**Kick-off: food delivery robot for restaurants**

A firm that rents service machines to restaurants wants an indoor robot. It carries dishes from kitchen to table, finds its own way and shows paid advertising. Units move between sites, are loaded in a hurry and get knocked. The battery and the main navigation sensor must therefore come out on site with hand tools, without stripping the other covers. We expect to build 2,000 a year.

**Load**
- Four levels, 10 kg on each, placed anywhere.
- Each level takes a 270 mm dinner plate lying flat, with dishes 180 mm tall between levels. Guests reach in from both sides.
- Drinks must stay in their glasses: never above 1.5 m/s², even in an emergency stop.

**Getting about**
- 1 m/s, and 8 hours on a charge.
- It drives along an 800 mm aisle and turns round in it.
- Door sills of 10 mm, ramps of 5 degrees, tile that is dry or freshly mopped.
- At most 1,450 mm high, so that staff see over it, and 65 kg, so that two people can load it into a van.

**Must fit**
- The customer's software runs on a 15.6 inch portrait advertising screen and a 10.1 inch touchscreen for choosing tables.
- Our present charging dock has two sprung live strips, 142 and 160 mm above the floor. It gives 29.6 V and 7 A, and presses with 20 N on each strip.

**Safety**
- A touch on the base from any side stops it. Emergency stop to ISO 13850.
- Half a litre spilled on any level must not reach the electronics.

**Money**
- €3,000 to make, with €400,000 for all tooling. We are a small builder of service robots and have no stamping press.

The designer's answer:

## What forty kilos of dishes ask

I plan for 57 kg empty, so 97 kg loaded.

- **Ramp:** 97 × 9.81 × sin 5° = 83 N. Rolling at 2.5% adds 24 N. On two 165 mm wheels that is 107 × 0.0825 / 2 = 4.4 N m each.
- **Stop:** I set 1.2 m/s², which is 116 N. From 1 m/s it takes 0.42 m.
- **Edge load:** 10 kg at a tray's edge, 203 mm from the middle, gives 20 N m of roll.

## Turning in 800 mm, reaching in from both sides

| Choice | Option | At the brief's limits | Result |
|---|---|---|---|
| Drive | Two wheels at mid-length, four castors | The head's corner sweeps 692 mm | Chosen |
| | Two wheels 180 mm further back | Sweeps about 1,040 mm | Too wide |
| Drive wheels | Sprung arms | 14 mm of travel each way | Chosen |
| | Rigid | A castor on a 10 mm sill lifts them off the floor | No grip |
| | On a rocker with the front castor | Grip grows with payload, but the front support moves back from the castor to the pivot | Tips sooner |
| Trays | Held at front and rear | 10 kg in the middle bends 4 mm plate 1.2 mm | Chosen |
| | Held at the front only | 10 kg at the free edge bends it 19 mm | Too soft |
| | Four corner posts | Stiff, but they stand where guests reach in | Lost |
| Base cover and deck | Thermoformed | Cheap forms | Chosen |
| | Moulded | Two more large moulds from €400,000 | Too dear |

## Keeping the drive wheels on the floor

Each bought hub motor gives 8 N m rated and 15 N m peak, and turns at up to 200 rpm, without a gearbox. Its fixed shaft is clamped in a milled arm. The spring pushes with 1.4 N/mm × 50 mm = 70 N. Through levers of 145 and 102 mm that puts 99 N on the wheel, and wheel and arm add about 35 N: 134 N in all.

The arm's pivot lies only 40 mm above the floor and 102 mm ahead of the axle, so a wheel loses just 0.4 of its braking force in load. A higher pivot would lose more.

The springs leave 559 − 268 = 291 N of the empty robot on the castors. They stand 290 mm apart, as far out as they can swivel inside the bumper. Loaded, each carries about 171 N on average and is rated at 50 kg. All loads over one corner put about 392 + 291 / 4 = 465 N on one castor, too near its 490 N, so the new base needs stronger ones.

## A mast that doesn't swing the soup

Two hollow 20 × 40 uprights in front and an 80 × 32 post behind stand on a 12 mm aluminium plate. I estimate that the loaded mast sways at over 7 Hz, against about 3.5 Hz for slosh in a glass; this needs a test. Four turned posts carry the plate, as near to the mast's feet as the lidar's slot allows.

Tray floors lie at 531, 742 and 953 mm, over a deck whose mat is at 287. The smallest clear height is 207 mm. Each tray is one 4 mm plate with a bent tab at each end, which drops onto studs. At the front the plate narrows to a waist of 110 mm, which the column hides. If that waist took all 20 N m of roll, its shear would be 3 × 20,000 / (110 × 4²) = 34 MPa; 5052-H32 yields in shear at about 110.

## Seeing, touching, stopping

A lidar looks out through a 24 mm slot round the base. One depth camera looks ahead from the base and one down from the head. Two ultrasonic pairs and three range sensors help with glass and with reversing.

Two safety edges lie behind the soft bumper, which stands at least 5 mm outside the hard shells. Two stop buttons, one on the neck and one in the front panel, have two contacts each. These are wired in series two by two, and each pair feeds one of two relays in series. The driver first ramps the wheels down, which takes 0.83 s from 1 m/s. Capacitors hold the relays meanwhile, and after 1 s a timer on each cuts motor power.

## Power for a shift

The pack holds 25.6 V × 25 Ah = 640 Wh, or 80 W over 8 hours. Electronics draw 3.9 A at 12 V, 47 W, and about 52 W with converter losses; the motor driver's logic adds 5 W. That leaves 23 W on average for driving. At 7 A the dock refills the pack in about 4 hours.

## Pieces and how they are made

| Pieces | Material | Process, and what it asks |
|---|---|---|
| Bottom plate | S235, 5 mm | Laser, tapped; its weight lies low |
| Upper plate, hatch, display carrier, screen plate | 5052-H32 | Laser; flat |
| Trays | 5052-H32, 4 mm | Laser, rolled sides, bent tabs; no dies |
| Uprights, spine post | 6063-T6 | Own extrusions, sawn; screw ports in the section |
| Swing arms | 6061-T6 | Milled; one shape for both sides |
| Posts | Free-cutting steel | Turned |
| Hangers, clevises, towers, caps, braces, head bracket | S235 | Laser or flat bar, bent except caps and braces; pin holes reamed in line |
| Battery tunnel and stop, wheel guards, sensor brackets, rear door | DC01 | Laser, press brake |
| Visible shells, strips, collars | ABS | Moulded; draft, 3 mm walls on the large ones |
| Fascia, head; lenses | PC-ABS; PC | Moulded |
| Bumper | TPU | Moulded |
| Base cover, deck | ABS sheet | Thermoformed, routed; 2 mm of play at the cover's rim for forming scatter |
| Dock panel; contacts | ABS V0; brass | Laser; sawn bar |
| Deck mat; battery pads | Silicone; foam | Die-cut |
| Power, motion and light boards | FR4 | Populated boards |

Bought: hub motors, castors, shock absorbers, battery, motor driver, computers, screens, cover glass, sensors, safety edges, switches, connectors and fasteners.

## Leads and spills

One trunk carries 12 V, network and the stop circuit under the deck and up between the uprights. Everything that enters the head passes one 26-pin plug. Each motor lead hangs in a slack loop, so the arm can swing. The rear door's leads end in one plug.

The boards on the battery tunnel lie under a hatch with a foam gasket, and a 4 mm rubber kerb surrounds their bay below it. The base cover's rim hangs outside the shells beneath, so water runs off past them.

## Building and mending it

Arms, battery tunnel and boards go onto the bottom plate first, then fascia, skirt, bumper and castors. The base cover follows, then the mast on its plate, deck, screens, front shells and head. The spine is closed next and the trays are dropped on. Lidar, battery, door and hatch come last.

For service, four screws free the rear door. It comes out 100 mm, its plug and the pack's are pulled, and the pack slides out. Four more screws let the lidar down through the bottom plate.

## Check against the brief

- **10 kg on each level, anywhere:** met for tipping at a standstill, but only with the present springs. With the castors turned inward, all four loads at one edge give at most 4 × 98 × 0.078 = 31 N m against 291 × 0.125 = 36 N m. Such loads in a bend or a hard stop, and tray twist, are to be tested. A sharp bend will lift castors: trailing, they leave 291 × 0.145 − 392 × 0.058 = 19 N m, which the load alone, 40 kg at 0.63 m, uses up at 0.8 m/s² sideways. The castors must stand further apart, on a wider base that still turns in 800 mm; how far is to be worked out. The harder springs that sills ask for leave 559 − 322 = 237 N on the castors, and at a standstill 237 × 0.125 = 30 N m, less than the 31; the width must make up for that too.
- **270 mm plate flat:** met; a circle of about 305 mm lies flat on a tray.
- **180 mm dishes:** met, 207 mm, and 186 mm while a dish is lifted over a tray's raised side.
- **Reach from both sides:** met; each side is open for about 400 mm between column and spine.
- **1.5 m/s²:** met on the level while the motor driver works, 1.2. If the driver fails, its shorted windings may brake the empty robot harder, at up to the tyres' 130 / 57 = 2.3 m/s²; resistors must limit that, to be worked out. With full load it needs a friction of 116 / (268 − 46) = 0.52 at most. At 0.3, on wet tile, it can brake at only 0.74 m/s². Staff therefore choose a wet floor on the touchscreen: the robot then drives at 0.65 m/s at most, brakes at 0.7 and stops in 0.93 s and 0.30 m. If they forget, it slides 1² / (2 × 0.74) = 0.68 m from full speed. That stays open: the controller must find slip by itself and slow down.
- **1 m/s:** met on dry floor; the motors allow 1.7. Missed on wet tile, where the robot is held to 0.65, and down ramps, where it must keep to 0.55; the renting firm must say whether that will do.
- **8 hours:** to be tested; holding the new brakes open takes from the 23 W left for driving. Rolling at 1 m/s with full load takes 24 W before losses, so the share of driving must be worked out and the pack sized to it.
- **800 mm aisle:** met, 692 mm swept.
- **10 mm sills:** missed with full load. At a friction of 0.6 the tyres pull with 0.6 × 268 / (1 − 0.6 × 0.4) = 212 N. From rest the front castors, with about 300 N on them, need 0.93 × 300 = 279 N. About 6 mm is possible; a run at a higher sill jolts the drinks. Empty, 10 mm is to be tested forward, and is missed from rest in reverse. The drive springs must press harder, to be worked out with the base, since that unloads the castors. On dry floor the wheels need just over 322 N: they then pull with 0.6 × 322 / 0.76 = 254 N, and the front castors need 0.93 × (300 − 27) = 254 N. At 0.3, on wet tile, it would take about 500 N of the empty robot's 559, so with full load a wet sill stays missed. It needs a ramp strip, which the renting firm would have to accept.
- **5 degree ramps:** met dry and forward, at 0.34 friction. Missed on wet tile: with full load it can't climb there, and can hardly brake on the way down. Reversing up needs 0.48, so the controller turns the robot before a ramp, to climb it forward. At 0.3 the drive wheels need 107 / 0.3 − 0.4 × 107 = 314 N. Downhill the slope takes 83 − 24 = 59 N from the brakes. At a friction of 0.6 the loaded robot can then brake at (130 − 59) / 97 = 0.73 m/s², so the controller takes it down at 0.65 m/s at most and brakes at 0.7. For the drinks the slope adds 0.86, 1.56 m/s² in all: missed, so it must go down at 0.55 and brake at 0.6. At 0.3 only (72 − 59) / 97 = 0.13 m/s² is left, so on a wet floor it must keep off ramps, a miss still to be put to the buyer. After an emergency stop it doesn't hold on a ramp: 83 − 24 = 59 N pulls it downhill, so the wheels need brakes that close by themselves after motor power is cut, but only once the shorted windings have slowed the wheels to a crawl. At full speed, brakes that hold 83 N would stop the empty robot and a single drink at (83 + 14) / 57 = 1.7 m/s².
- **1,450 mm, 65 kg:** height met at about 1,310 mm. The weight is open: 57 kg is an estimate, to be weighed, and the wider base and the brakes take from the 8 kg left.
- **Screens:** met; windows of 195 × 346 and 218 × 137 mm show both pictures whole.
- **Dock strips:** met in height, with contact bars at 142 and 160 mm. The bars' faces lie 7 mm inside the bumper's rear, so the reach of the dock's springs is to be tested. The strips push with 40 N against 14 N of rolling drag, so the new brakes must hold the robot there.
- **Stop on touch:** to be tested. At full speed it runs on 0.42 m after contact, so the other sensors slow it first. With anything in its path within 1.2 m, the controller ramps it down to 0.3 m/s, which takes (1² − 0.3²) / (2 × 0.5) = 0.91 m. From there it runs on 0.04 m on dry floor. For whatever steps in closer than 0.91 m it brakes at 1.2 m/s² instead, but nearer than (1² − 0.3²) / (2 × 1.2) = 0.38 m it still touches at more than 0.3 m/s. The force on a shin must be worked out, and full speed lowered if it can hurt.
- **ISO 13850:** to be tested. The head hides the neck's button from the front, which alone may not pass, so the second one sits in sight there, beside the loudspeaker and 622 mm above the floor. If the driver fails, the robot can run on for 1 s before the timers cut the power; with capacitors alone it would be up to 3 s. The timers must cut sooner if the wheels don't slow; how is to be worked out.
- **Half-litre spill:** to be tested.
- **Service on site:** met for the battery. The lidar also needs only four screws, but the robot must be lifted or laid down. Whether fitters can do so on site is to be asked; if not, it needs another way out.
- **€3,000 and €400,000:** not costed. Thermoformed covers, laser-cut trays and one arm for both sides serve them, and nothing needs a stamping press. Quotes for 2,000 a year must settle both sums before release.

Also open: the head overhangs the bumper by 46 mm without contact sensing. It needs a safety edge of its own. With the castors turned inward, a sideways push of about 36 N at 1 m height lifts the empty robot's castors on one side, and it leans on its drive springs. A child can push that hard, and harder: with the new springs, even castors 80 mm further out lift at 237 × 0.205 = 49 N. The base's new width must therefore keep the robot from falling over once they lift, to be tested with such a push. The castors' nuts lie inside under the base cover, where they are hard to reach; the new base must open a way to them.

The model that follows has neither the wider base and harder springs nor the brakes and the head's edge. Next:

1. Work out the base's width with the new springs, and redraw both.
2. Work out where the wheels' brakes and the head's safety edge go and how they are wired, the edge through the head's one plug, and draw them in.
3. Only then, and with the other sums, tests and answers above in hand, release the model; all of them hold it up.

design.py (build123d, millimetres) builds the pieces and their assembly, and ends with product, the parts list, where each made piece names the folder of its shop programs. Its other words: bodies: what moves as one, the first standing still; joins: how the copies of a body hold; joints: a tree, each at 0 in the pose drawn; stops: copies that meet at the end of a range; loops: pins that close a linkage; rolls: how it runs on the floor; springs: their two ends; cables: drawn only; order: each copy with the way it comes from, and how far; show: about six seconds of the product at work; along: threaded on before the wire is fixed; carries: the load of its use; yearly: how many are made in a year; spec: the ratings, loads, sizes and flows of such a product; drives: what moves each axis; tools: tool points with their payload. Part 1 of 4:

FILE: design.py
"""Restaurant delivery robot with a face screen, an advertising display and three trays. The front is -y."""

import functools
import math

from build123d import *


WALL = 3  # all large shells
SEAM = 0.3  # between neighbouring shells
LAP, REBATE = 3, 1.6  # where shells lap: how far, and the wall that stands outside the lip
GATE_POCKET = (10, 0.6)  # in a shell's edge, for the stub of its neighbour's gate
BREAK = 0.5  # plates too large to tumble have their cut edges dressed to this radius by hand, before they are coated
SIDES = (1, -1)  # left, right
UP, DOWN, FRONT, REAR = (0, 0, 1), (0, 0, -1), (0, -1, 0), (0, 1, 0)

# Outlines: half width, half length, corner radius, crown of the sides, crown of the end
BASE = (231, 273, 105, 8, 9)
RIM = (239, 282, 112, 8, 9)  # the bumper, which stands 5 or more outside the base's hard shells all round
UPPER = (220, 271, 100, 7, 9)
OPENING = ((208, 218, 58, 7, 0), (208, 259, 88, 7, 9))  # front and rear half of the black inside
PLINTH, PLINTH_Y = (205, 206, 80, 4, 4), 42  # behind the lidar slot
TRAY, TRAY_Y = ((223, 128, 52, 10, 0), (223, 229, 58, 18, 0)), -20
HEAD = (145, 96, 42, 2, 3)
PEDESTAL = (100, 64, 30, 1, 1)

# Base shells
BUMPER_Z, SKIRT_Z, SKIRT_TOP, FASCIA_TOP, COVER_TOP = 22, 72, 212, 228, 234
SKIRT_TAPER = 2.8  # 1 degree of draft
BUMPER_R = 12  # its lower edge
SKIRT_FLANGE = 21
RAIL_Z, RAIL_INSET, RAIL_WEB_Y, EDGE_INSET, EDGE_GAP = 48, 12.6, 120, 4, 6  # the skirt's rail and the two safety edges on it, inside the bumper
COVER_WALL, COVER_DRAFT = 2.3, 4  # as formed
LIP_INSET, FASCIA_LIP = 2, 1.8  # the lips of skirt and fascia, which stand inside the base cover's rim
COVER_PLAY, COVER_GAP = 2, 1.5  # between rim and lips, for the 1.4 by which forming strays, and at the rim's cut edges
SKIRT_SHOULDER, FASCIA_SHOULDER = (top - LAP - COVER_GAP for top in (SKIRT_TOP, FASCIA_TOP))
FASCIA_Z, FASCIA_KNEE, FASCIA_HIP, FASCIA_END = 133, -243, -198, -190
STRIPE = [(-98, 155), (-88, 169), (222, 169), (222, 141), (-8, 141), (-26, 155)]  # y, z
LENS_X, LENS_Z, LENS = 124, 161, (72, 12)
CAMERA_Z, CAMERA_WINDOW = 202, (72, 26)
CAMERA_BEZEL = [(-82, 222), (-50, 172), (50, 172), (82, 222)]  # x, z
BEZEL_Y, BEZEL_DEPTH, BEZEL_RIM = -271, 7, 4.5
SONAR_X, SONAR_Z, SONAR_PITCH, SONAR_D = 117, 210, 26, 16
CAMERA_THREADS, CAMERA_LEAD_X, SONAR_THREADS = [(15, 0), (-15, 0)], 33, [(0, 5), (0, -5)]
EYE_Y, EYE_Z, FITTING_HOLE = -271, 155, 16.4  # the round sensor under the camera
DOCK, DOCK_Z, DOCK_Y, DOOR_HALF, DOOR_LEAN = (120, 76), 165, 262, 104, 3
SKIRT_SCREWS = [(sx * x, sy * y) for x, y in ((85, 253), (213, 100)) for sx in SIDES for sy in SIDES]
FASCIA_SCREWS = [(s * x, z) for x, z in ((62, 147), (145, 185)) for s in SIDES]

# Upper shells
SURROUND_Z, SURROUND_TOP, SURROUND_Y = 258, 296, -160
PANEL_HALF, PANEL_FRONT, PANEL_REAR, PANEL_TOP = 120, -263, -218, 1060
PANEL_DRAFT, FLARE_R, FLARE_Z, CREASE_R = 2.5, 110, 291, 6
RECESS_HALF, RECESS_DEPTH, RECESS_Z = 98, 5, 402
WINDOW, WINDOW_BEVEL, DISPLAY_Z = (195, 346), 1, 859
WINDOW_LIP, WINDOW_T, GLASS_LAP, GLASS_PLAY = 1.5, 2, 5.5, 1  # the cover glass lies in a rebate behind the panel's lip
GLASS = tuple(side + 2 * GLASS_LAP for side in WINDOW)
TAPE_W, TAPE_T, FOAM_T = 5, 0.5, 3  # on the glass's border: bonding tape in front, foam behind
PANEL_RIBS, LINER_RIBS, LAP_Z = (330, 465, 575, 665, 1049), (420, 620, 830, 1020), 410
GLASS_RIBS = [DISPLAY_Z + k * 110 for k in (-1, 0, 1)]  # they centre the glass
WING_TAB_X, WING_TAB_Z = 208.3, (273, 278, 283)
SPEAKER_Z, GRILLE_PITCH, GRILLE_RINGS = 622, 6, 4
GRILLE_EYE = 4  # the middle hole, where the sprue is drilled out
LEAN = 34  # neck and head, from upright
NECK_KNEE, NECK_TOP, NECK_FLAT_END, NECK_R = 1120, 1260, -121, (65, 48)
LINER_KNEE, LINER_TOP, LINER_TIP, LINER_R = 1121, 1228, -95, (70, 48)
LINER_DEPTH, LINER_EDGE, LINER_FOOT_Y = 21, 13, -174
NECK_PULL = 73  # the neck's two moulds open this far above the front
BEZEL_LIP = 10
HEAD_ALONG, HEAD_DEPTH, HEAD_RIM, HEAD_BACK = 82, 78, 4, 36  # up the neck's slope; then from the face inward
FACE_WINDOW, BEZEL_WALL = (218, 137), 2.5
DECK_RIM, DECK_FLOOR, DECK_FRONT, DECK_REAR = 292, 280, -200, 204
SPINE_HALF, SPINE_Y, SPINE_DEPTH, SPINE_TOP, SPINE_R = 82, 230, 20, 1098, 48
SPINE_FOOT, SPINE_FLARE = 126, 125
TRAY_Z, TRAY_T = [531 + 211 * k for k in range(3)], 4  # the trays' level floors
BOW_X, BOW_TOE, BOW_R = 148, 15, 200  # their sides curve up from two lines that close in toward the front
COLLAR_Y, COLLAR_KNEE, COLLAR_H, COLLAR_R, COLLAR_WALL = 196, 94, 13, 4, 2
EAR_X, EAR_Y, EAR_H, EAR_BACK = 117, (206, 224), 6, 238  # the collar's ears, which reach back past the spine's seam
MAT_T = 2

# Chassis
PLATE_Z, PLATE_T, UPPER_Z, UPPER_T = 110, 5, SURROUND_Z, 12  # on the thick upper plate the loaded mast sways at over 7 Hz, twice as fast as drinks slosh
PLATE_TOP, UPPER_TOP = PLATE_Z + PLATE_T, UPPER_Z + UPPER_T
POSTS = [(s * x, y) for s in SIDES for x, y in ((104, -142), (114, 222))]  # as near to the mast's feet as the plinth allows
POST_D, POST_SPIGOT, POST_THREAD = 18, 12, 15
COVER_SEAT, COVER_SEAT_D = 2, 20  # the base cover's roof is faced to this thickness round each post
CASTERS = [(sx * 145, sy * 183) for sy in (-1, 1) for sx in SIDES]  # as far out as they can swivel inside the bumper
CASTER_D, CASTER_TRAIL = 75, 20
WHEEL_D, WHEEL_W, WHEEL_X, WHEEL_BAY = 165, 50, 180, 184
AXLE_Z, SHAFT_D, SHAFT_FLATS, SHAFT_END = WHEEL_D / 2, 17, 13, 104
ARM_X, ARM_W, ARM_NECK, ARM_H = 126, 40, 29.3, 22  # with its bushes' flanges the neck has 0.7 of end play in the bent hanger
ARM_TILT, ARM_SWING = 25, 8  # the arm falls to a low pivot, so that braking takes little load off its wheel
ARM_NOSE, ARM_PIVOT, ARM_SHOULDER, ARM_EYE, ARM_TAIL, ARM_AXLE = -123, -110, -30, 40, 53, 6  # along the arm from the axle; the axle over its underside
PIN_D, BUSH_D, FORK_W, FORK_Y = 10, 12, 14, 29
CLAMP_SCREWS = [(sx * 10, sy * 14.5) for sx in SIDES for sy in SIDES]
CAP_T, CLAMP_D, BUFFER_D, BUFFER_H = 10, 6, 12, 8
CLEVIS_T, CLEVIS_L, CLEVIS_DROP, CLEVIS_TIP = 4, 35, 22.5, 13
CLEVIS_SCREWS = [(sx * 8, sy * 10) for sx in SIDES for sy in SIDES]
HANGER_L, HANGER_SETBACK, HANGER_THREAD = 50, 7.5, 5  # the bar's middle lies behind the pin, clear of the front caster
HANGER_SCREWS = [(sx * 8, HANGER_SETBACK + sy * 17.5) for sx in SIDES for sy in SIDES]
SHOCK_HIGH, SHOCK_BAY_X, SHOCK_BAY_Y = (14, 222), 91, (-20, 62)  # y, z of the upper eye; the opening for arm and shock
SPRING_SEAT, SPRING_L, SPRING_FREE, SPRING_D, SPRING_WIRE, SPRING_COILS = 36, 60, 110, 30, 2.2, 8
TOWER_T, TOWER_FOOT, TOWER_SPAN, TOWER_PITCH = 3, 72, 54, 11
GUARD_FOOT, GUARD_H, GUARD_T, GUARD_PITCH = 110, 70, 1.5, 16
GUARD_WING = (46, 60)  # it ends 1 behind the skirt
BATTERY, BATTERY_Y, HANDLE, SHEET = (168, 290, 90), 60, (100, 32, 12), 1.5
PAD, PAD_Z, PAD_T, PAD_FREE = (130, 22), 134, 4, 5.5
BOX_HALF, BOX_FLANGE, BOX_FRONT, ROOF_Z = BATTERY[0] / 2 + 1, 104, -126, PLATE_TOP + BATTERY[2] + 1
BATTERY_REAR, STOP_Y, STOP_T = BATTERY_Y + BATTERY[1] / 2, BATTERY_Y - BATTERY[1] / 2 - PAD_T, 2
STANDOFF_L, SHORT_STANDOFF_L, BOARD_T, BOARD_R, BOARD_HOLE = 8, 6, 1.6, 2, 3.2
BASE_BOARD_INSET, MAST_BOARD_INSET = 5, 4  # of their holes
BOX_SCREWS = [(s * 96, y) for s in SIDES for y in (-75, 90, 240)]
STOP_SCREWS = [(s * 50, STOP_Y - 15) for s in SIDES]
DOOR_SCREWS = [(s * 96, z) for s in SIDES for z in (132, 194)]
POWER_BOARD, POWER_Y = (160, 124), 104
MOTION_BOARD, MOTION_Y = (160, 60), 2
COMPUTER, COMPUTER_Y = (120, 80), -80
DRIVER, DRIVER_BASE, DRIVER_SCREWS = (97, 150, 31), 4, [(sx * 30, sy * 69) for sx in SIDES for sy in SIDES]
LIDAR_Y, LIDAR_Z, LIDAR_PITCH, LIDAR_HOLE, STAND_FOOT = -200, 186, 14, 54, 52
LIDAR_BAY, LIDAR_BAY_Y = (88, 90), LIDAR_Y + 12  # 27 longer behind the case, for its plug and the bend of its lead
SENSOR_Y, SENSOR_T, SENSOR_FEET = -244, 2, [(s * x, -229) for s in SIDES for x in (75, 135)]
LIGHT_BOARD, LIGHT_X, LIGHT_PITCH = (62, 22), 116, 26
DOCK_T, REAR_EYE_X = 2, 72
DOCK_SCREWS = [(sx * 52, DOCK_Z + sz * 30) for sx in SIDES for sz in SIDES]
CONTACT, CONTACT_Z, CONTACT_PITCH, LUG_T, LUG_L = (60, 10, 10), (142, 160), 20, 0.8, 11
REAR_LEAD, REAR_LEAD_D = (-44, PLINTH_Y + PLINTH[1] + 8), 8  # each hole for a lead passes its plug
DOCK_ROW_Z, DOCK_SOCKET_X, ROCKER_HOLE, ROCKER_DEPTH = 183, 31, (28.5, 22), 27
DOOR_SOCKET, DOOR_PLUG_L, SOCKET_FLANGE, SOCKET_PITCH = (30, 26, 18), 30, (3, 10), 20  # on the door's toe, under the pack's handle
TOE_Y, TOE_TOP = BATTERY_REAR + PAD_T + DOCK_T, 149
SOCKET_X, SOCKET_Z = 10, TOE_TOP - SOCKET_FLANGE[1] - DOOR_SOCKET[2] / 2  # the middle of its mouth
DRIVER_HOLE, SWITCH_HOLE, CABLE_HOLE = (122, 128), (70, -150), 26
POWER_PLUGS = {"battery": (-70, 34), "switch": (-18, 53), "motors": (70, 34), "dock": (-72, -21), "socket": (-72, -39), "stop": (56, -6), "logic": (72, -20),
    "mast": (-56, -56), "computer": (-36, -56), "motion": (36, -56), "link": (58, -56)}
MOTION_PLUGS = {"link": (58, 24), "power": (36, 24), "driver": (12, 24), "dock": (-12, 24), "rear light": (-34, 24), "battery": (-50, 24), "computer": (0, -24),
                "bumper 1": (58, -24), "bumper 2": (74, -8), "eye 1": (-58, -24), "eye 2": (74, 8), "eye 3": (-74, 8),
                **{f"{name} {k + 1}": (s * x, -24) for k, s in enumerate(SIDES) for name, x in (("sonar", 22), ("light", 41))}}

# Mast
UPRIGHT, SPINE_POST, PROFILE_WALL = (20, 40), (80, 32), 2  # hollow extrusions
PORT_D, PORT_BOSS, PORT_INSET = 4.2, 10, 10  # their ports for M5; the same bosses take the threads in their faces
UPRIGHT_X, UPRIGHT_Y, UPRIGHT_TOP = 80, PANEL_REAR + LINER_DEPTH - WALL - UPRIGHT[1] / 2, 1110
POST_Y, POST_TOP, POST_BOLT_X = SPINE_Y - SPINE_DEPTH + WALL + SPINE_POST[1] / 2, 1000, (SPINE_POST[0] - PORT_BOSS) / 2
UPRIGHT_PORTS = [(0, s * (UPRIGHT[1] / 2 - PORT_INSET)) for s in SIDES]
POST_PORTS = [(sx * POST_BOLT_X, sy * (SPINE_POST[1] / 2 - PORT_INSET)) for sx in SIDES for sy in SIDES]
MAST_SCREWS = [(s * UPRIGHT_X, UPRIGHT_Y + y) for s in SIDES for _, y in UPRIGHT_PORTS] + [(x, POST_Y + y) for x, y in POST_PORTS]
BRACE_T, BRACE_Z, BRACE_W, BOSS_X = 2.5, (330, 465), 2 * UPRIGHT_X + UPRIGHT[0], 54
BRACE_Y = UPRIGHT_Y - UPRIGHT[1] / 2 - BRACE_T
CARRIER_Z = (596, 1049)
PANEL_SCREWS = [(s * BOSS_X, z) for z in BRACE_Z + CARRIER_Z for s in SIDES]
PANEL_SLOT = (7, 3.8)  # the top row of screws places the panel; the other rows leave room for its shrinkage
VESA, SPEAKER_PITCH, DISPLAY = 75, 24, (206, 360, 9.5)
LEDGE_Y = PANEL_FRONT + RECESS_DEPTH + WINDOW_LIP
GLASS_Y = LEDGE_Y + TAPE_T + WINDOW_T  # its back, 2 ahead of the display
VIDEO_BOARD, VIDEO_Z = (90, 60), 740
HEAD_BRACKET_Z = (1074, 1098)
DOWEL_D, DOWEL_L, DOWEL_DEPTH, DOWEL_HOLE, DOWEL_RISE = 4, 12, 8, 4.2, 12  # each plate on the uprights hangs on two, over its lowest screws
DOWEL_Z = [z + DOWEL_RISE for z in (*BRACE_Z, CARRIER_Z[0], HEAD_BRACKET_Z[0])]
HEAD_SCREWS = [(sx * 52, sv * 30) for sx in SIDES for sv in SIDES]
PILOT_SCREWS = [(s * 30, 0) for s in SIDES]  # they hold the neck cover, and their heads place the head
BEZEL_SCREWS = [(sx * 126, sv * 48) for sx in SIDES for sv in SIDES]
TOUCHSCREEN, HEAD_BOARD, HEAD_PORT_D = (235, 148, 7), (110, 72), 24
PLUG_OUT, PLUG_BARREL = 22, 24  # the neck's angled plug: its cable exit behind the head and down the slope
CHIN_V, CHIN_DEPTH, CHIN_SEAT, CHIN_LENS_D, LENS_PITCH = -31, 56, 69, 16, 22  # the camera in the head's pedestal
CHIN_SCREWS = [(s * 16, CHIN_V + 12) for s in SIDES]
PLATE_DEPTH = BEZEL_WALL + TOUCHSCREEN[2]  # of the screen plate, under the face
WELL_FLOOR = 2
TOP_Y, TOP_X = -132, 40  # stop button and ceiling camera
FRONT_STOP = (60, SPEAKER_Z)  # x, z of a second stop button in the front panel, as the head hides the first one from the front
NECK_SCREW_X, NECK_SCREW_Y, NECK_WELL = 92, -104, 19
TAB_HALF, TAB_DROP, TAB_R, STUD_DROP = (90, 60), 29, 5, 20  # a tray's front and rear tab; their studs lie this far under its floor
TRAY_WAIST, TAB_LAND, TAB_RELIEF = 55, 5, 5
STUD_Z, STUD_HEX, STUD_HOLE, STUD_OUT = [z - STUD_DROP for z in TRAY_Z], 5, 10.5, 10  # their hexagons reach through liner and spine
TAB_Y = (PANEL_REAR + LINER_DEPTH + STUD_HEX - WALL, SPINE_Y - SPINE_DEPTH - STUD_HEX + WALL)  # the tabs' outer faces
LINER_BOLT_Z, NECK_BOLT_Z = 340, 1080
COLLAR_SCREWS = [(s * 88, 203) for s in SIDES]
SPINE_SCREWS = [(s * 58, z) for z in (340, 680, 1030) for s in SIDES]
BAY, COVER_BAY, BAY_Y, BAY_R, KERB = (180, 292), (190, 300), 23, 12, 4  # the boards are reached through deck, upper plate and base cover
DECK_BAY, DECK_BAY_Y = (216, 326), 11
DIMPLE_X, WASHER_T = 137, 0.8
DIMPLES = [(s * DIMPLE_X, DECK_BAY_Y + k * 95) for s in SIDES for k in (-1, 0, 1)]
DECK_SCREWS = [(x, y) for x, y in DIMPLES if y != DECK_BAY_Y]
SPACER_L, HATCH_T, HATCH_INSET, GASKET = 12, 3, 17, (8, 3)  # the spacers leave 2 mm for the gasket
DECK_PAD = (20, 20, 7.5)  # rubber pads back the deck under the gasket, and are drawn 0.5 into it
DECK_PADS = [(s * x, y) for x, y in ((95, DECK_FRONT + 20), (170, DECK_BAY_Y), (95, DECK_REAR - 20)) for s in SIDES]
HATCH_Z, HATCH_SINK, MAST_SINK = UPPER_TOP + SPACER_L, 9, 11.2
HATCH_SCREWS = [(sx * 102, DECK_BAY_Y + sy * 125) for sx in SIDES for sy in SIDES]
SURROUND_SCREWS = [(s * x, y) for x, y in ((207.5, -120), (209.5, 80), (90, 257)) for s in SIDES]
PILOT = 2.8  # for 3.5 mm tapping screws


def facing(point, way):
    """The place of something at point whose own z looks that way."""
    across = (0, 1, 0) if abs(Vector(way).X) > 0.9 else (1, 0, 0)
    return Plane(point, x_dir=across, z_dir=way).location


def front_plane(y):
    """Sketches in x and z that are extruded toward the front."""
    return Plane.XZ.offset(-y)


def corners(size, inset):
    """The four holes of a board."""
    return [(sx * (size[0] / 2 - inset), sy * (size[1] / 2 - inset)) for sx in SIDES for sy in SIDES]


def sloped(along, out=0):
    """A plane that leans like the neck, so far up its slope and so far out from its face; z looks out, y up."""
    slope = Plane((0, PANEL_FRONT, NECK_KNEE), x_dir=(1, 0, 0), z_dir=(0, -math.cos(math.radians(LEAN)), math.sin(math.radians(LEAN))))
    return Plane(slope.from_local_coords((0, along, out)), x_dir=(1, 0, 0), z_dir=slope.z_dir)


def arm_frame(swing=0):
    """Where a swing arm lies, but for its x; it swings about its pivot."""
    level = Pos(0, 0, AXLE_Z) * Rot(ARM_TILT, 0, 0) * Pos(0, ARM_PIVOT, ARM_H / 2 - ARM_AXLE)
    return level * Rot(swing, 0, 0) * Pos(0, -ARM_PIVOT, -ARM_H / 2)


def on_arm(along, swing=0):
    """y and z of a point on the arm's middle line."""
    return tuple((arm_frame(swing) * Pos(0, along, ARM_H / 2)).position)[1:]


(PIVOT_Y, PIVOT_Z), SHOCK_LOW = on_arm(ARM_PIVOT), on_arm(ARM_EYE)
SHOCK_L, SHOCK_OPEN = (math.dist(on_arm(ARM_EYE, swing), SHOCK_HIGH) for swing in (0, -ARM_SWING))
BUMP = math.radians(ARM_TILT + ARM_SWING)  # the arm's slope when it meets the buffer's dome
BUFFER_Y = PIVOT_Y + (PLATE_Z - BUFFER_H + BUFFER_D / 2 - PIVOT_Z) / math.tan(BUMP) - (ARM_H + BUFFER_D) / 2 / math.sin(BUMP)
NECK_FLOOR = sloped(HEAD_ALONG, -RECESS_DEPTH)
FACE = NECK_FLOOR.offset(HEAD_DEPTH)
NECK_WAY = Vector(0, -math.cos(math.radians(NECK_PULL)), math.sin(math.radians(NECK_PULL)))
NECK_WELLS = [Plane(Vector(s * NECK_SCREW_X, NECK_SCREW_Y, LINER_TOP - LINER_DEPTH) + NECK_WAY * NECK_WELL, x_dir=(1, 0, 0), z_dir=NECK_WAY) for s in SIDES]
SHOCK_WAY = Vector(0, SHOCK_HIGH[0] - SHOCK_LOW[0], SHOCK_HIGH[1] - SHOCK_LOW[1]).normalized()


# ---- Shapes that several pieces are cut from


def outline(size, inset=0, y=0):
    """A rectangle with crowned sides and round corners, of tangent arcs; size may be a front and a rear half."""
    halves = size if len(size) == 2 else (size, size)
    with BuildSketch() as sketch:
        with BuildLine():
            for way, (a, b, r, side, end) in zip((-1, 1), halves):
                cx, cy, r = a - side - r, b - end - r, r - inset
                start, stop = 2 * math.atan(side / cy), math.pi / 2 - 2 * math.atan(end / cx)
                corner = [(cx + r * math.cos(t), y + way * (cy + r * math.sin(t))) for t in (start, (start + stop) / 2, stop)]
                for s in SIDES:
                    arc = [(s * u, v) for u, v in corner]
                    TangentArc((s * (a - inset), y), arc[0], tangent=(0, way))
                    ThreePointArc(arc)
                tips = corner[2], (-corner[2][0], corner[2][1])
                ThreePointArc(tips[0], (0, y + way * (b - inset)), tips[1]) if end else Line(tips)
        make_face()
    return sketch.sketch.face()


def stack(size, rows, y=0):
    """A solid through an outline at rows of (z, inset)."""
    with BuildPart() as part:
        loft([Pos(0, 0, z) * outline(size, inset, y) for z, inset in rows], ruled=True)
    return part.part


def prism(size, inset, z0, z1, y=0):
    with BuildPart() as part:
        extrude(Pos(0, 0, z0) * outline(size, inset, y), amount=z1 - z0, dir=UP)
    return part.part


def block(x=(-400, 400), y=(-400, 400), z=(0, 1400)):
    """A box between limits, to trim with."""
    return Solid.make_box(x[1] - x[0], y[1] - y[0], z[1] - z[0], Plane((x[0], y[0], z[0])))


def at_height(part, z):
    """The level edges of a part at one height."""
    return [e for e in part.edges() if all(abs(e.position_at(t).Z - z) < 1e-4 for t in (0, 0.5, 1))]


def rounded_at(body, z, r):
    """A body whose level edges at one height are rounded."""
    return body.fillet(r, at_height(body, z))


def gate_pocket(z):
    """In the middle of a front shell's level edge at z."""
    return block((-GATE_POCKET[0] / 2, GATE_POCKET[0] / 2), (-400, 0), (z - GATE_POCKET[1], z + GATE_POCKET[1]))


def taper(plane, d, length, draft=0.6):
    """A boss or core pin, d across on the plane, that grows by its draft over length along the plane's z."""
    return Solid.make_cone(d / 2, d / 2 + length * math.tan(math.radians(draft)), length, plane)


def toward(point, way):
    return Plane(facing(point, way))


@functools.cache
def base_body(inset=0, z0=SKIRT_Z, z1=FASCIA_TOP):
    """The skin of skirt and fascia."""
    return stack(BASE, [(z, inset + SKIRT_TAPER * (FASCIA_TOP - z) / (FASCIA_TOP - SKIRT_Z)) for z in (z0, z1)])


def base_layer(outer, inner, zone):
    """What lies in a zone between two depths under the base's skin."""
    with BuildPart() as part:
        add(zone)
        add(base_body(outer, SKIRT_Z, 240), mode=Mode.INTERSECT)
        add(base_body(inner, SKIRT_Z - 1, 241), mode=Mode.SUBTRACT)
    return part.part


def fascia_zone(gap=0):
    """The dip in the skirt's front, along x."""
    with BuildPart() as part:
        with BuildSketch(Plane.YZ) as side:
            Polygon((-300, FASCIA_Z + gap), (FASCIA_KNEE - gap, FASCIA_Z + gap), (FASCIA_HIP - gap, SKIRT_TOP + 1 + gap), (-150, SKIRT_TOP + 1 + gap),
                (-150, 238), (-300, 238), align=None)
            fillet(side.vertices().filter_by_position(Axis.X, FASCIA_KNEE - 1, FASCIA_HIP + 1), 30)
        extrude(amount=300, both=True)
    return part.part


def stripe_zone(side, grow=0):
    with BuildPart() as part:
        with BuildSketch(Plane.YZ.offset(side * 150)) as slot:
            Polygon(*STRIPE[::-1], align=None)
            fillet(slot.vertices(), 4)
            if grow:
                offset(amount=grow)
        extrude(amount=side * 150)
    return part.part


def lens_zone(side=1, grow=0):
    with BuildPart() as part:
        with BuildSketch(front_plane(-230)):
            with Locations((side * LENS_X, LENS_Z)):
                SlotOverall(LENS[0] + 2 * grow, LENS[1] + 2 * grow)
        extrude(amount=60)
    return part.part


def bezel_outline(inset=0):
    with BuildSketch() as sketch:
        Polygon(*CAMERA_BEZEL, align=None)
        if inset:
            offset(amount=-inset, kind=Kind.INTERSECTION)
        fillet(sketch.vertices().group_by(Axis.Y)[0], 22 - inset)
        fillet(sketch.vertices().group_by(Axis.Y)[-1], 5 - inset)
    return sketch.sketch.face()


def flare_outline(inset, foot=SURROUND_Z - 30, top=PANEL_TOP + 30):
    """The panel from the front: a band that flares into the surround."""
    half, r, reach, z = PANEL_HALF - inset, FLARE_R + inset, PANEL_HALF + FLARE_R, FLARE_Z - inset
    with BuildSketch() as sketch:
        with BuildLine():
            FilletPolyline((half, top), (half, z), (reach + 10, z), radius=r)
            Polyline((reach + 10, z), (reach + 10, foot), (-reach - 10, foot), (-reach - 10, z))
            FilletPolyline((-reach - 10, z), (-half, z), (-half, top), radius=r)
            Line((-half, top), (half, top))
        make_face()
    return sketch.sketch.face()


def flare(inset, y0, y1, way=1):
    """The flared band between two y; it is drafted from the panel's rear edge, toward the front if way is 1."""
    with BuildPart() as part:
        loft([front_plane(y) * flare_outline(inset + way * (PANEL_REAR - y) * math.tan(math.radians(PANEL_DRAFT))) for y in (y0, y1)], ruled=True)
    return part.part


def crease(part, beside):
    """The edges of a flared body between its flared sides and the faces that beside picks."""
    sides = [f for f in part.faces() if 0.02 < abs(f.normal_at().Y) < 0.06 and abs(f.center().X) > 100 and f.center().Z > FLARE_Z - 12 and f.normal_at().Z > -0.01 and not beside(f)]
    others = [e for f in part.faces() if beside(f) for e in f.edges()]
    return [e for f in sides for e in f.edges() if any(e.is_same(o) for o in others)]


@functools.cache
def panel_body(inset=0):
    """The front panel as a solid; it runs past its open top, bottom and rear."""
    floor = PANEL_FRONT + RECESS_DEPTH + inset
    with BuildPart() as part:
        add(flare(inset, -280, -120))
        add(prism(UPPER, inset, 200, 1200), mode=Mode.INTERSECT)
        fillet(crease(part.part, lambda f: f.geom_type == GeomType.CYLINDER and abs(f.normal_at().Z) < 1e-6), CREASE_R - inset)
        for out, wider, lower in ((0, 0, 0), (14, 21, 44)):
            with BuildSketch(front_plane(floor - out)):
                with Locations((0, RECESS_Z - lower)):
                    RectangleRounded(2 * (RECESS_HALF + wider), 800 + lower, 14 + wider, align=(Align.CENTER, Align.MIN))
        loft(ruled=True, mode=Mode.SUBTRACT)
        if inset == WALL:
            skin = part.faces().filter_by(GeomType.CYLINDER).sort_by_distance((0, -UPPER[1], FLARE_Z))[0]
            fillet([e for e in skin.edges() if abs(e.center().X) < PANEL_HALF - 11 and RECESS_Z - 44 < e.center().Z < PANEL_TOP], WALL)
    return part.part


def neck_path(y, knee, top, end, radii, curl=0):
    """Upright, then leaning back, then level; curl turns the end down."""
    bend = y + (top - knee) * math.tan(math.radians(LEAN))
    with BuildLine(Plane.YZ) as path:
        slope = Polyline((y, PANEL_TOP - 20), (y, knee), (bend, top), (end, top))
        for corner, r in zip((knee, top), radii):
            fillet(path.vertices().sort_by_distance((0, y if corner == knee else bend, corner))[0], r)
        if curl:
            JernArc((end, top), (1, 0), radii[1], -curl)
    return path.wire()


@functools.cache
def under_neck(gap=0):
    """All that lies behind and under the seam between the white neck and its black liner."""
    y, top = PANEL_REAR + gap, LINER_TOP - gap
    knee = LINER_KNEE - gap * math.tan(math.radians(LEAN / 2))
    with BuildPart() as part:
        with BuildSketch(Plane.YZ) as side:
            Polygon((y, 900), (100, 900), (100, top), (y + (top - knee) * math.tan(math.radians(LEAN)), top), (y, knee), align=None)
            fillet(side.vertices().sort_by_distance((y, knee, 0))[0], LINER_R[0] - gap)
            fillet(side.vertices().group_by(Axis.Y)[-1].sort_by(Axis.X)[0], LINER_R[1] - gap)
        extrude(amount=300, both=True)
    return part.part


@functools.cache
def neck_body(inset=0):
    """The panel's section, swept up and over."""
    depth, slope = NECK_R[1] - 1.5 + inset / 3, math.tan(math.radians(PANEL_DRAFT))
    half = lambda y: PANEL_HALF - inset + (y - PANEL_REAR) * slope
    front, rear = PANEL_FRONT + inset, PANEL_FRONT + depth
    left = [(half(rear), rear), (half(front), front), (RECESS_HALF + 1.5 * RECESS_DEPTH + inset / 3, front), (RECESS_HALF + inset / 3, front + RECESS_DEPTH)]
    with BuildPart() as part:
        with BuildSketch(Plane.XY.offset(PANEL_TOP - 20)) as section:
            Polygon(*[(-x, y) for x, y in left], *left[::-1], align=None)
            fillet([v for v in section.vertices().group_by(Axis.Y)[0] if abs(v.X) > 110], CREASE_R - inset)
        sweep(path=neck_path(PANEL_FRONT, NECK_KNEE, NECK_TOP, NECK_FLAT_END, NECK_R, curl=85))
    return part.part


def liner_section(inset):
    """The liner's section, in x and depth behind the seam."""
    half, depth = PANEL_HALF - 0.5 - inset, LINER_DEPTH - inset
    with BuildSketch() as section:
        Polygon((-half, 0), (half, 0), (half - depth * math.tan(math.radians(PANEL_DRAFT)), depth), (depth * math.tan(math.radians(PANEL_DRAFT)) - half, depth),
            align=None)
        fillet(section.vertices().group_by(Axis.Y)[-1], LINER_EDGE - inset)
    return section.sketch.face()


@functools.cache
def neck_liner_body(inset=0):
    with BuildPart() as part:
        sweep(Pos(0, PANEL_REAR, PANEL_TOP - 20) * liner_section(inset), path=neck_path(PANEL_REAR, LINER_KNEE, LINER_TOP, LINER_TIP, LINER_R))
        revolve(Plane((0, LINER_TIP, LINER_TOP), x_dir=(1, 0, 0), z_dir=REAR) * liner_section(inset), Axis((0, LINER_TIP, LINER_TOP), (1, 0, 0)), 90)
    return part.part


@functools.cache
def liner_body(inset=0):
    """The liner as a solid; it runs past its open front, top and bottom."""
    with BuildPart() as part:
        add(flare(inset + 0.5, -240, -130, way=-1))
        add(prism(((198, 218, 72, 0.01, 0), (198, 218, 72, 0.01, 0)), LINER_DEPTH - inset, 200, 1200), mode=Mode.SUBTRACT)
        fillet(crease(part.part, lambda f: abs(f.normal_at().Z) < 1e-6 and f.center().Y > -205 and f.center().Y < -135 and f.geom_type != GeomType.CONE and (abs(f.center().X) < 1 or f.geom_type == GeomType.CYLINDER)), LINER_EDGE - inset)
    return part.part


def spine_face(inset):
    """The spine from the front; it runs past its open bottom."""
    half, r, top = SPINE_HALF - inset, SPINE_FLARE + inset, SPINE_TOP - inset
    centre = SPINE_HALF + SPINE_FLARE, DECK_RIM + math.sqrt(SPINE_FLARE**2 - (SPINE_HALF + SPINE_FLARE - SPINE_FOOT) ** 2)
    toe = centre[0] - r * math.cos(math.radians(62)), centre[1] - r * math.sin(math.radians(62))
    with BuildSketch() as sketch:
        with BuildLine():
            FilletPolyline((half, centre[1]), (half, top), (-half, top), (-half, centre[1]), radius=SPINE_R - inset)
            for s in SIDES:
                TangentArc((s * half, centre[1]), (s * toe[0], toe[1]), tangent=(0, -1))
            Polyline(toe, (toe[0], 240), (-toe[0], 240), (-toe[0], toe[1]))
        make_face()
    return sketch.sketch.face()


@functools.cache
def spine_body(inset=0, draft=2):
    """The front half of the spine as a solid, about the spine's middle plane."""
    with BuildPart() as part:
        loft([front_plane(y) * spine_face(inset - y * math.tan(math.radians(draft))) for y in (inset / 3, inset - SPINE_DEPTH)], ruled=True)
        fillet([e for e in part.faces().sort_by(Axis.Y)[0].edges() if e.center().Z > DECK_RIM + 5], 12 - inset)
    return part.part


@functools.cache
def head_body(inset=0):
    """The white head as a solid, under the plane of its face."""
    with BuildPart() as part:
        add(stack(HEAD, [(inset - HEAD_BACK, inset + 1.5), (inset / 3 - HEAD_RIM, inset)]))
        fillet(at_height(part.part, inset - HEAD_BACK), 14 - inset)
        add(stack(PEDESTAL, [(inset - HEAD_DEPTH, inset + 13), (inset + 2 - HEAD_BACK, inset)]))
        fillet(at_height(part.part, inset - HEAD_DEPTH), 5 - inset)
        fillet(part.faces().filter_by(Plane.XY).sort_by(Axis.Z)[1].inner_wires()[0].edges(), 2 + inset)
    return part.part


@functools.cache
def bezel_body(inset=0):
    edge = WALL + SEAM + inset
    with BuildPart() as part:
        add(stack(HEAD, [(-BEZEL_LIP - inset / 3, edge + 0.2), (-inset, edge + 0.4)]))
        fillet(at_height(part.part, -inset), 4 - inset)
    return part.part


def collar_plan(inset):
    """A narrow band across the spine's face that sweeps back into an ear at each side."""
    left = [(COLLAR_KNEE, COLLAR_Y), *((EAR_X, y) for y in EAR_Y), (SPINE_HALF - 10, EAR_BACK)]
    with BuildSketch() as plan:
        Polygon(*left, *[(-x, y) for x, y in left[::-1]], align=None)
        fillet(plan.vertices().group_by(Axis.Y)[0], 16)
        fillet(plan.vertices().filter_by(lambda v: abs(v.X) > EAR_X - 1), 7)
        fillet(plan.vertices().group_by(Axis.Y)[-1], 40)
        if inset:
            offset(amount=-inset)
    return plan.sketch.face()


@functools.cache
def collar_body(inset=0):
    """The collar that joins a tray to the spine, as a solid that stands on z = 0; its ears slope down to their tips."""
    left = [(EAR_X + 2, -10), (EAR_X + 2, EAR_H), (SPINE_HALF + 2, COLLAR_H)]
    with BuildPart() as part:
        extrude(Pos(0, 0, -inset / 3) * collar_plan(inset), amount=COLLAR_H + 2, dir=UP, taper=1.5)
        with BuildSketch(front_plane(EAR_BACK + 10)) as front:
            Polygon(*[(x, z - inset) for x, z in left], *[(-x, z - inset) for x, z in left[::-1]], align=None)
            fillet(front.vertices().group_by(Axis.Y)[-1], 40 - inset)
        extrude(amount=80, mode=Mode.INTERSECT)
        roof = lambda: [e for f in part.faces() if f.normal_at().Z > 0.9 for e in f.edges()]
        walls = lambda: [e for f in part.faces() if abs(f.normal_at().Z) < 0.1 for e in f.edges()]
        fillet([e for e in roof() if e in walls()], COLLAR_R - inset)
        with BuildSketch(Plane.XY.offset(-inset / 3)):
            with Locations((0, SPINE_Y - SPINE_DEPTH - 0.5 - inset)):
                RectangleRounded(2 * (SPINE_HALF + 0.5 + inset), 80, 11 + inset, align=(Align.CENTER, Align.MIN))
        extrude(amount=COLLAR_H + 1, taper=-1, mode=Mode.SUBTRACT)
        if inset:
            fillet([e for e in roof() if e in walls()], inset / 2)
    return part.part


def lip_body(inset, z0, z1):
    """What lies inside the outer faces of the lips on skirt and fascia; they lean like the base cover's rim."""
    return stack(BASE, [(z, inset + LIP_INSET + (z - SKIRT_TOP) * math.tan(math.radians(COVER_DRAFT))) for z in (z0, z1)])


def skirt_rebate():
    """The room outside the skirt's lip, into which the base cover's rim hangs."""
    with BuildPart() as part:
        with BuildSketch(Plane.XY.offset(SKIRT_SHOULDER)):
            with Locations((0, FASCIA_END)):
                Rectangle(800, 600, align=(Align.CENTER, Align.MIN))
        extrude(amount=COVER_TOP - SKIRT_SHOULDER, taper=-5)
        add(lip_body(0, SKIRT_SHOULDER - 1, COVER_TOP + 1), mode=Mode.SUBTRACT)
    return part.part


def fascia_rebate():
    return block(y=(-400, FASCIA_END), z=(FASCIA_SHOULDER, UPPER_TOP)) - lip_body(0, FASCIA_SHOULDER - 1, UPPER_TOP + 1)


@functools.cache
def cover_body(inset=0, foot=SKIRT_TOP - 10):
    """The base cover as a solid; its plinth closes the lidar slot behind the lidar."""
    top, roof = COVER_TOP - inset, UPPER_Z - inset
    with BuildPart() as part:
        add(lip_body(inset - COVER_WALL - COVER_PLAY, foot, top))
        fillet(at_height(part.part, top), 6 - inset)
        add(stack(PLINTH, [(z, inset + (z - COVER_TOP) * math.tan(math.radians(COVER_DRAFT))) for z in (top - 1, roof)], PLINTH_Y))
        fillet(at_height(part.part, roof), 6 - inset)
        fillet(part.faces().filter_by(Plane.XY).filter_by_position(Axis.Z, top - 0.1, top + 0.1)[0].inner_wires()[0].edges(), 3 + inset)
    return part.part


def dish_outline():
    """The deck's sunken field, inside its rim."""
    return (190, -DECK_FRONT, 50, 7, 0), (190, DECK_REAR, 55, 5, 0)


@functools.cache
def deck_body(inset=0):
    """What lies under the deck's upper face, or under its lower face if inset is the wall."""
    rim, floor, seat = DECK_RIM - inset, DECK_FLOOR - inset, UPPER_TOP + WALL - inset
    slant = inset * math.tan(math.radians(22.5))
    with BuildPart() as part:
        add(block((-235, 235), (-245, 285), (UPPER_Z - 5, rim)))
        add(stack(dish_outline(), [(floor, DECK_RIM - DECK_FLOOR + 3 - slant), (rim + 1, 2 - slant)]), mode=Mode.SUBTRACT)
        foot = 7 + slant
        for x, y in DIMPLES:
            add(Solid.make_cone(foot, foot + 1 + floor - seat, floor - seat + 1, Plane((x, y, seat))), mode=Mode.SUBTRACT)
        fillet(at_height(part.part, seat), 5 + inset / WALL)
        sunk = part.faces().filter_by(Plane.XY).filter_by_position(Axis.Z, floor - 0.1, floor + 0.1)[0]
        fillet(sunk.outer_wire().edges(), 3 + inset)
        for z in (floor, rim):
            level = part.faces().filter_by(Plane.XY).filter_by_position(Axis.Z, z - 0.1, z + 0.1)[0]
            fillet([e for w in level.inner_wires() for e in w.edges()], 6 - inset)
    return part.part


@functools.cache
def surround_body(inset=0):
    with BuildPart() as part:
        add(prism(UPPER, inset, SURROUND_Z - inset / 3, SURROUND_TOP - inset))
        draft(part.faces().filter_by(GeomType.CYLINDER), Plane.XY.offset(SURROUND_Z), 1)
        top = at_height(part.part, SURROUND_TOP - inset)
        chamfer(top, 0.6 * (CREASE_R - inset)) if inset else fillet(top, CREASE_R)
    return part.part


@functools.cache
def bumper_body(inset=0):
    with BuildPart() as part:
        add(stack(RIM, [(BUMPER_Z + inset, inset + 1), (SKIRT_Z + inset / 3, inset)]))
        fillet(at_height(part.part, BUMPER_Z + inset), BUMPER_R - inset)
    return part.part


def rail_body():
    """What lies inside the outer face of the skirt's rail."""
    return stack(RIM, [(RAIL_Z, RAIL_INSET + 0.4), (SKIRT_Z + 1, RAIL_INSET)])


def cross_ribs(heights, tip, root):
    """Level webs right across an upright shell, from y = tip to y = root, drafted 0.6 degrees."""
    grown = 0.6 + abs(root - tip) * math.tan(math.radians(0.6))
    with BuildPart() as part:
        with BuildSketch(Plane.YZ):
            for z in heights:
                Polygon((tip, z - 0.6), (tip, z + 0.6), (root, z + grown), (root, z - grown), align=None)
        extrude(amount=200, both=True)
    return part.part


def wedge(*half):
    """An upright prism on half of its plan, to trim ribs with."""
    with BuildPart() as part:
        with BuildSketch():
            Polygon(*half, *[(-x, y) for x, y in half[::-1]], align=None)
        extrude(amount=PANEL_TOP, dir=UP)
    return part.part


def stud_pads(plane, points):
    """The seats of the trays' tabs on a shell's outer face; they end level with the studs' hexagons."""
    with BuildPart() as part:
        with Locations(plane):
            with Locations(points):
                Cone(10, 8, STUD_HEX - WALL, align=(Align.CENTER, Align.CENTER, Align.MIN))
    return part.part


# ---- Shells


def make_bumper():
    """A soft rim. Its wall stands free on its foot, and gives onto the safety edges."""
    with BuildPart() as part:
        add(bumper_body())
        add(bumper_body(WALL), mode=Mode.SUBTRACT)
        with BuildSketch():
            add(outline(RIM, 14))
            with Locations(SKIRT_SCREWS):
                Circle(14, mode=Mode.SUBTRACT)
        extrude(amount=40, dir=UP, mode=Mode.SUBTRACT)
        add([rounded_at(taper(toward((x, y, SKIRT_Z), DOWN), 13.5, SKIRT_Z - BUMPER_Z, 1), SKIRT_Z, WALL / 2) for x, y in SKIRT_SCREWS])
        add([taper(toward((x, y, SKIRT_Z - WALL), DOWN), 9, 50, 1) for x, y in SKIRT_SCREWS], mode=Mode.SUBTRACT)
        with Locations([(x, y, SKIRT_Z) for x, y in SKIRT_SCREWS]):
            Hole(4.5 / 2, 5)
    return part.part


def door_outline(low, high, gap, r):
    """The battery's door and its notch; their sides lean out for the skirt's mould."""
    left = [(DOOR_HALF + gap + (z - PLATE_TOP) * math.tan(math.radians(DOOR_LEAN)), z) for z in (low, high)]
    with BuildSketch() as sketch:
        Polygon(*left, *[(-x, z) for x, z in left[::-1]], align=None)
        fillet(sketch.vertices(), r)
    return sketch.sketch


def door_zone():
    """The notch in the skirt's rear, through which the battery slides."""
    with BuildPart() as part:
        extrude(front_plane(BASE[1] + 3) * door_outline(PLATE_TOP - 0.5, FASCIA_TOP, 2, 8), amount=26)
    return part.part


def skirt_rail():
    """It runs all round, with a web before and behind each drive wheel."""
    with BuildPart() as bays:
        add(stack(RIM, [(RAIL_Z - 1, RAIL_INSET + WALL - 0.4), (SKIRT_Z, RAIL_INSET + WALL)]))
        with BuildSketch(Plane.XY.offset(SKIRT_Z + 1)):
            with GridLocations(0, 2 * RAIL_WEB_Y, 1, 2):
                Rectangle(2 * RIM[0], WALL + 0.4)
        extrude(amount=RAIL_Z - SKIRT_Z - 3, taper=0.6, mode=Mode.SUBTRACT)
        webs = [e for e in bays.edges() if abs(abs(e.center().Y) - RAIL_WEB_Y) < WALL and RAIL_Z < e.center().Z < SKIRT_Z - 1]
        fillet(webs + at_height(bays.part, SKIRT_Z), WALL / 2)
    return rail_body() - bays.part


def skirt_opening():
    """Inside the flange and the rail's webs; it narrows downward."""
    return stack(BASE, [(RAIL_Z - 7, SKIRT_FLANGE + 2), (SKIRT_Z + WALL + 1, SKIRT_FLANGE)])


def make_skirt():
    """A white ring."""
    with BuildPart() as part:
        add(base_body(0, SKIRT_Z, SKIRT_TOP))
        add([rounded_at(base_body(WALL, SKIRT_Z + WALL, 240), SKIRT_Z + WALL, WALL / 2), skirt_rebate()], mode=Mode.SUBTRACT)
        add(skirt_rail())
        add([skirt_opening(), fascia_zone(), gate_pocket(FASCIA_Z) & base_body(WALL / 3), stripe_zone(1), stripe_zone(-1), door_zone()], mode=Mode.SUBTRACT)
        add([taper(toward((x, y, PLATE_Z), DOWN), 8.6, PLATE_Z - SKIRT_Z - 1) for x, y in SKIRT_SCREWS])
        add([taper(toward((x, y, PLATE_Z), DOWN), 4.4, PLATE_Z - SKIRT_Z) for x, y in SKIRT_SCREWS], mode=Mode.SUBTRACT)
    return part.part


def make_left_strip(side=1):
    """A black strip in the skirt's slot, glued by its flange."""
    with BuildPart() as part:
        add(base_layer(0.6, WALL + 0.5, stripe_zone(side, -0.2)))
        add(base_layer(WALL, WALL + 1.3, stripe_zone(side, 3)))
    return part.part


def make_right_strip():
    with BuildPart() as part:
        add(make_left_strip())
        mirror(about=Plane.YZ, mode=Mode.REPLACE)
    return part.part


def make_fascia():
    """The black sensor band, with windows for lights, camera and ultrasonic pairs, and a flat seat for the round sensor."""
    root = FASCIA_SHOULDER - FASCIA_LIP
    with BuildPart() as part:
        add(base_layer(0, WALL, fascia_zone(SEAM)))
        add(lip_body(-1, root, COVER_TOP) - lip_body(FASCIA_LIP, root - 1, COVER_TOP + 1))
        add(block(y=(-400, FASCIA_END), z=(0, FASCIA_TOP)), mode=Mode.INTERSECT)
        add(fascia_rebate(), mode=Mode.SUBTRACT)
        for x, z in FASCIA_SCREWS:
            add(taper(toward((x, SENSOR_Y, z), FRONT), 6.5, 40) & base_body(1.5))
            add(taper(toward((x, SENSOR_Y, z), FRONT), PILOT, 40, -0.5) & base_body(WALL - 0.5), mode=Mode.SUBTRACT)
        add([lens_zone(s) for s in SIDES], mode=Mode.SUBTRACT)
        add(taper(toward((0, EYE_Y + WALL, EYE_Z), FRONT), 24, WALL / 2, 10))
        add(taper(toward((0, EYE_Y, EYE_Z), FRONT), 21, WALL, 10), mode=Mode.SUBTRACT)
        with BuildSketch(front_plane(-250)):
            add(bezel_outline(-0.1))
            with Locations((0, EYE_Z)):
                Circle(FITTING_HOLE / 2)
            with Locations([(s * SONAR_X + k * SONAR_PITCH / 2, SONAR_Z) for s in SIDES for k in SIDES]):
                Circle(SONAR_D / 2 + 0.4)
        extrude(amount=40, mode=Mode.SUBTRACT)
    return part.part


def make_left_lens():
    with BuildPart() as part:
        add(base_layer(0.2, WALL + 0.5, lens_zone(1, -0.2)))
        add(base_layer(WALL, WALL + 1.2, lens_zone(1, 2.5)))
    return part.part


def make_right_lens():
    with BuildPart() as part:
        add(make_left_lens())
        mirror(about=Plane.YZ, mode=Mode.REPLACE)
    return part.part


def funnel(back=0):
    """The hollow of the camera bezel, moved back by so much."""
    with BuildPart() as part:
        with BuildSketch(front_plane(BEZEL_Y + back)):
            add(bezel_outline(2))
        with BuildSketch(front_plane(BEZEL_Y + BEZEL_DEPTH + back)) as floor:
            Polygon(*[(math.copysign(CAMERA_WINDOW[0] / 2 + (7 if z > CAMERA_Z else 2), x), CAMERA_Z + math.copysign(CAMERA_WINDOW[1] / 2 + 2, z - CAMERA_Z))
                for x, z in CAMERA_BEZEL], align=None)
            fillet(floor.vertices().group_by(Axis.Y)[0], 8)
            fillet(floor.vertices().group_by(Axis.Y)[-1], 3)
        loft(ruled=True)
    return part.part


def make_camera_bezel():
    """A silver funnel round the depth camera."""
    with BuildPart() as part:
        extrude(front_plane(BEZEL_Y) * bezel_outline(), amount=BEZEL_RIM, dir=REAR, taper=-0.6)
        extrude(front_plane(BEZEL_Y + 2.5) * bezel_outline(2), amount=2, dir=REAR, mode=Mode.SUBTRACT)
        add(funnel(2.5))
        add(funnel(), mode=Mode.SUBTRACT)
        with BuildSketch(front_plane(BEZEL_Y + 20)):
            with Locations((0, CAMERA_Z)):
                RectangleRounded(*CAMERA_WINDOW, 9)
        extrude(amount=30, mode=Mode.SUBTRACT)
    return part.part


def cover_windows():
    """What the router cuts out of the base cover: the boards' bay, lidar, the four posts and the rear light's lead."""
    with BuildSketch() as windows:
        with Locations((0, BAY_Y)):
            RectangleRounded(*COVER_BAY, 15)
        with Locations((0, LIDAR_Y)):
            Circle(LIDAR_HOLE / 2)
        with Locations(POSTS):
            Circle(POST_SPIGOT / 2 + 0.5)
        with Locations(REAR_LEAD):
            Circle(REAR_LEAD_D / 2)
    return windows.sketch

def make_base_cover():
    """Thermoformed over its inner face. Its rim hangs free outside the lips of skirt and fascia, and sheds spills past them;
    its roof is faced at the posts, whatever the sheet's thickness there."""
    with BuildPart() as part:
        add(cover_body())
        add(cover_body(COVER_WALL, SKIRT_TOP - 11), mode=Mode.SUBTRACT)
        add([block(z=(0, SKIRT_TOP - LAP)), block(y=(-400, FASCIA_END + COVER_GAP), z=(0, FASCIA_TOP - LAP))], mode=Mode.SUBTRACT)
        with Locations([(x, y, UPPER_Z - COVER_SEAT) for x, y in POSTS]):
            Cylinder(COVER_SEAT_D / 2, WALL, align=(Align.CENTER, Align.CENTER, Align.MAX), mode=Mode.SUBTRACT)
        extrude(Pos(0, 0, SKIRT_TOP) * cover_windows(), amount=60, dir=UP, mode=Mode.SUBTRACT)
    return part.part


def make_surround():
    """The white rim round the deck."""
    with BuildPart() as part:
        add(surround_body())
        add(surround_body(WALL), mode=Mode.SUBTRACT)
        add([prism(OPENING, 0, 270, 300), block(y=(-400, SURROUND_Y + SEAM))], mode=Mode.SUBTRACT)
        for x, y in SURROUND_SCREWS:
            add(taper(toward((x, y, UPPER_TOP), UP), 6, SURROUND_TOP - UPPER_TOP - 2))
            add(taper(toward((x, y, UPPER_TOP), UP), PILOT, SURROUND_TOP - UPPER_TOP - WALL, -0.5), mode=Mode.SUBTRACT)
    return part.part


def deck_windows():
    with BuildSketch() as windows:
        with Locations((0, POST_Y)):
            RectangleRounded(SPINE_POST[0] + 6, SPINE_POST[1] + 6, 4)
        with Locations((0, DECK_BAY_Y)):
            RectangleRounded(*DECK_BAY, 12)
        with Locations(DECK_SCREWS):
            Circle(CLEAR[4] / 2)
    return windows.sketch


def deck_outline():
    """Inside the white rim, with a bay for the two uprights."""
    with BuildSketch() as sketch:
        add(outline(OPENING, 0.8))
        with Locations((0, PANEL_REAR)):
            RectangleRounded(BRACE_W + 20, 2 * (UPRIGHT_Y + UPRIGHT[1] / 2 + 1 - PANEL_REAR), 6, mode=Mode.SUBTRACT)
    return sketch.sketch


def make_deck():
    """Thermoformed. It stands on six dimples and six pads, and the cables pass under it."""
    with BuildPart() as part:
        add(deck_body())
        add(deck_body(WALL), mode=Mode.SUBTRACT)
        extrude(Pos(0, 0, UPPER_Z) * deck_outline(), amount=40, dir=UP, mode=Mode.INTERSECT)
        extrude(Pos(0, 0, UPPER_Z) * deck_windows(), amount=40, dir=UP, mode=Mode.SUBTRACT)
    return part.part


def make_hatch():
    """Lies under the deck's mat and carries its load; it covers all of the holes in the deck's floor, and is sealed at its edge"""
    with BuildPart() as part:
        extrude(outline(dish_outline(), HATCH_INSET), amount=HATCH_T, dir=UP)
        with Locations([(x, y, HATCH_T) for x, y in HATCH_SCREWS]):
            CounterSinkHole(4.5 / 2, HATCH_SINK / 2, counter_sink_angle=90)
    return part.part


def wing_tabs(side):
    """Three ribs at the tip of the panel's wing. They reach in behind the surround's wall, and the upper plate's edge backs the wing."""
    with BuildPart() as part:
        with BuildSketch(front_plane(SURROUND_Y)):
            with Locations([(side * (WING_TAB_X + 1.2), z) for z in WING_TAB_Z]):
                Rectangle(4.4, 2.6)
        extrude(amount=25, taper=-0.6)
        add(panel_body(WALL / 2), mode=Mode.INTERSECT)
        with BuildSketch(front_plane(SURROUND_Y)):
            with Locations([(side * WING_TAB_X, z) for z in WING_TAB_Z]):
                Rectangle(1.8, 2.4)
        extrude(amount=-5, taper=2)
    return part.part


def window_block(size, grow, y, depth, draft):
    """A block round the display's middle, so much larger than size at y, that widens by its draft toward the front, or toward the rear if depth is negative."""
    with BuildPart() as part:
        for ahead in (0, depth):
            more = grow + abs(ahead) * math.tan(math.radians(draft))
            with BuildSketch(front_plane(y - ahead)):
                with Locations((0, DISPLAY_Z)):
                    RectangleRounded(size[0] + 2 * more, size[1] + 2 * more, 2 + more)
        loft(ruled=True)
    return part.part


def make_front_panel(drilled=True):
    """White, with the display's bevelled window and the speaker's grille in its recess."""
    with BuildPart() as part:
        add(panel_body())
        add(block(y=(-400, SURROUND_Y), z=(SURROUND_Z, PANEL_TOP)), mode=Mode.INTERSECT)
        add([panel_body(WALL), prism(OPENING, 0, 200, 1200)], mode=Mode.SUBTRACT)
        add(cross_ribs(PANEL_RIBS, PANEL_REAR - 6, -275) & panel_body(1.5) - wedge((106, BRACE_Y - 3.5), (116, PANEL_REAR)))
        add([wing_tabs(s) for s in SIDES])
        add(block((REBATE - PANEL_HALF, PANEL_HALF - REBATE), (PANEL_REAR - LAP - SEAM, 0), (LAP_Z - 2, 1400)), mode=Mode.SUBTRACT)
        for x, z in PANEL_SCREWS:
            add(taper(toward((x, BRACE_Y, z), FRONT), 6.5, 30) & panel_body(1.5))
            add(taper(toward((x, BRACE_Y, z), FRONT), PILOT, 30, -0.5) & panel_body(WALL - 1), mode=Mode.SUBTRACT)
        add([window_block(GLASS, -GLASS_PLAY, LEDGE_Y, 6, 3) & panel_body(1.5), cross_ribs(GLASS_RIBS, GLASS_Y, -275) & panel_body(1.5)])
        add([window_block(GLASS, GLASS_PLAY, LEDGE_Y, -4, 10), window_block(WINDOW, 0, LEDGE_Y - WINDOW_LIP + WINDOW_BEVEL, 6, 45)], mode=Mode.SUBTRACT)
        with BuildSketch(front_plane(-240)):
            with Locations((0, DISPLAY_Z)):
                RectangleRounded(*WINDOW, 2)
            with Locations(FRONT_STOP):
                Circle(FITTING_HOLE / 2)
            with Locations((0, SPEAKER_Z)):
                if drilled:
                    Circle(GRILLE_EYE / 2)
                for ring in range(1, GRILLE_RINGS + 1):
                    with PolarLocations(ring * GRILLE_PITCH, 6 * ring):
                        Circle(1)
        extrude(amount=40, mode=Mode.SUBTRACT)
    return part.part
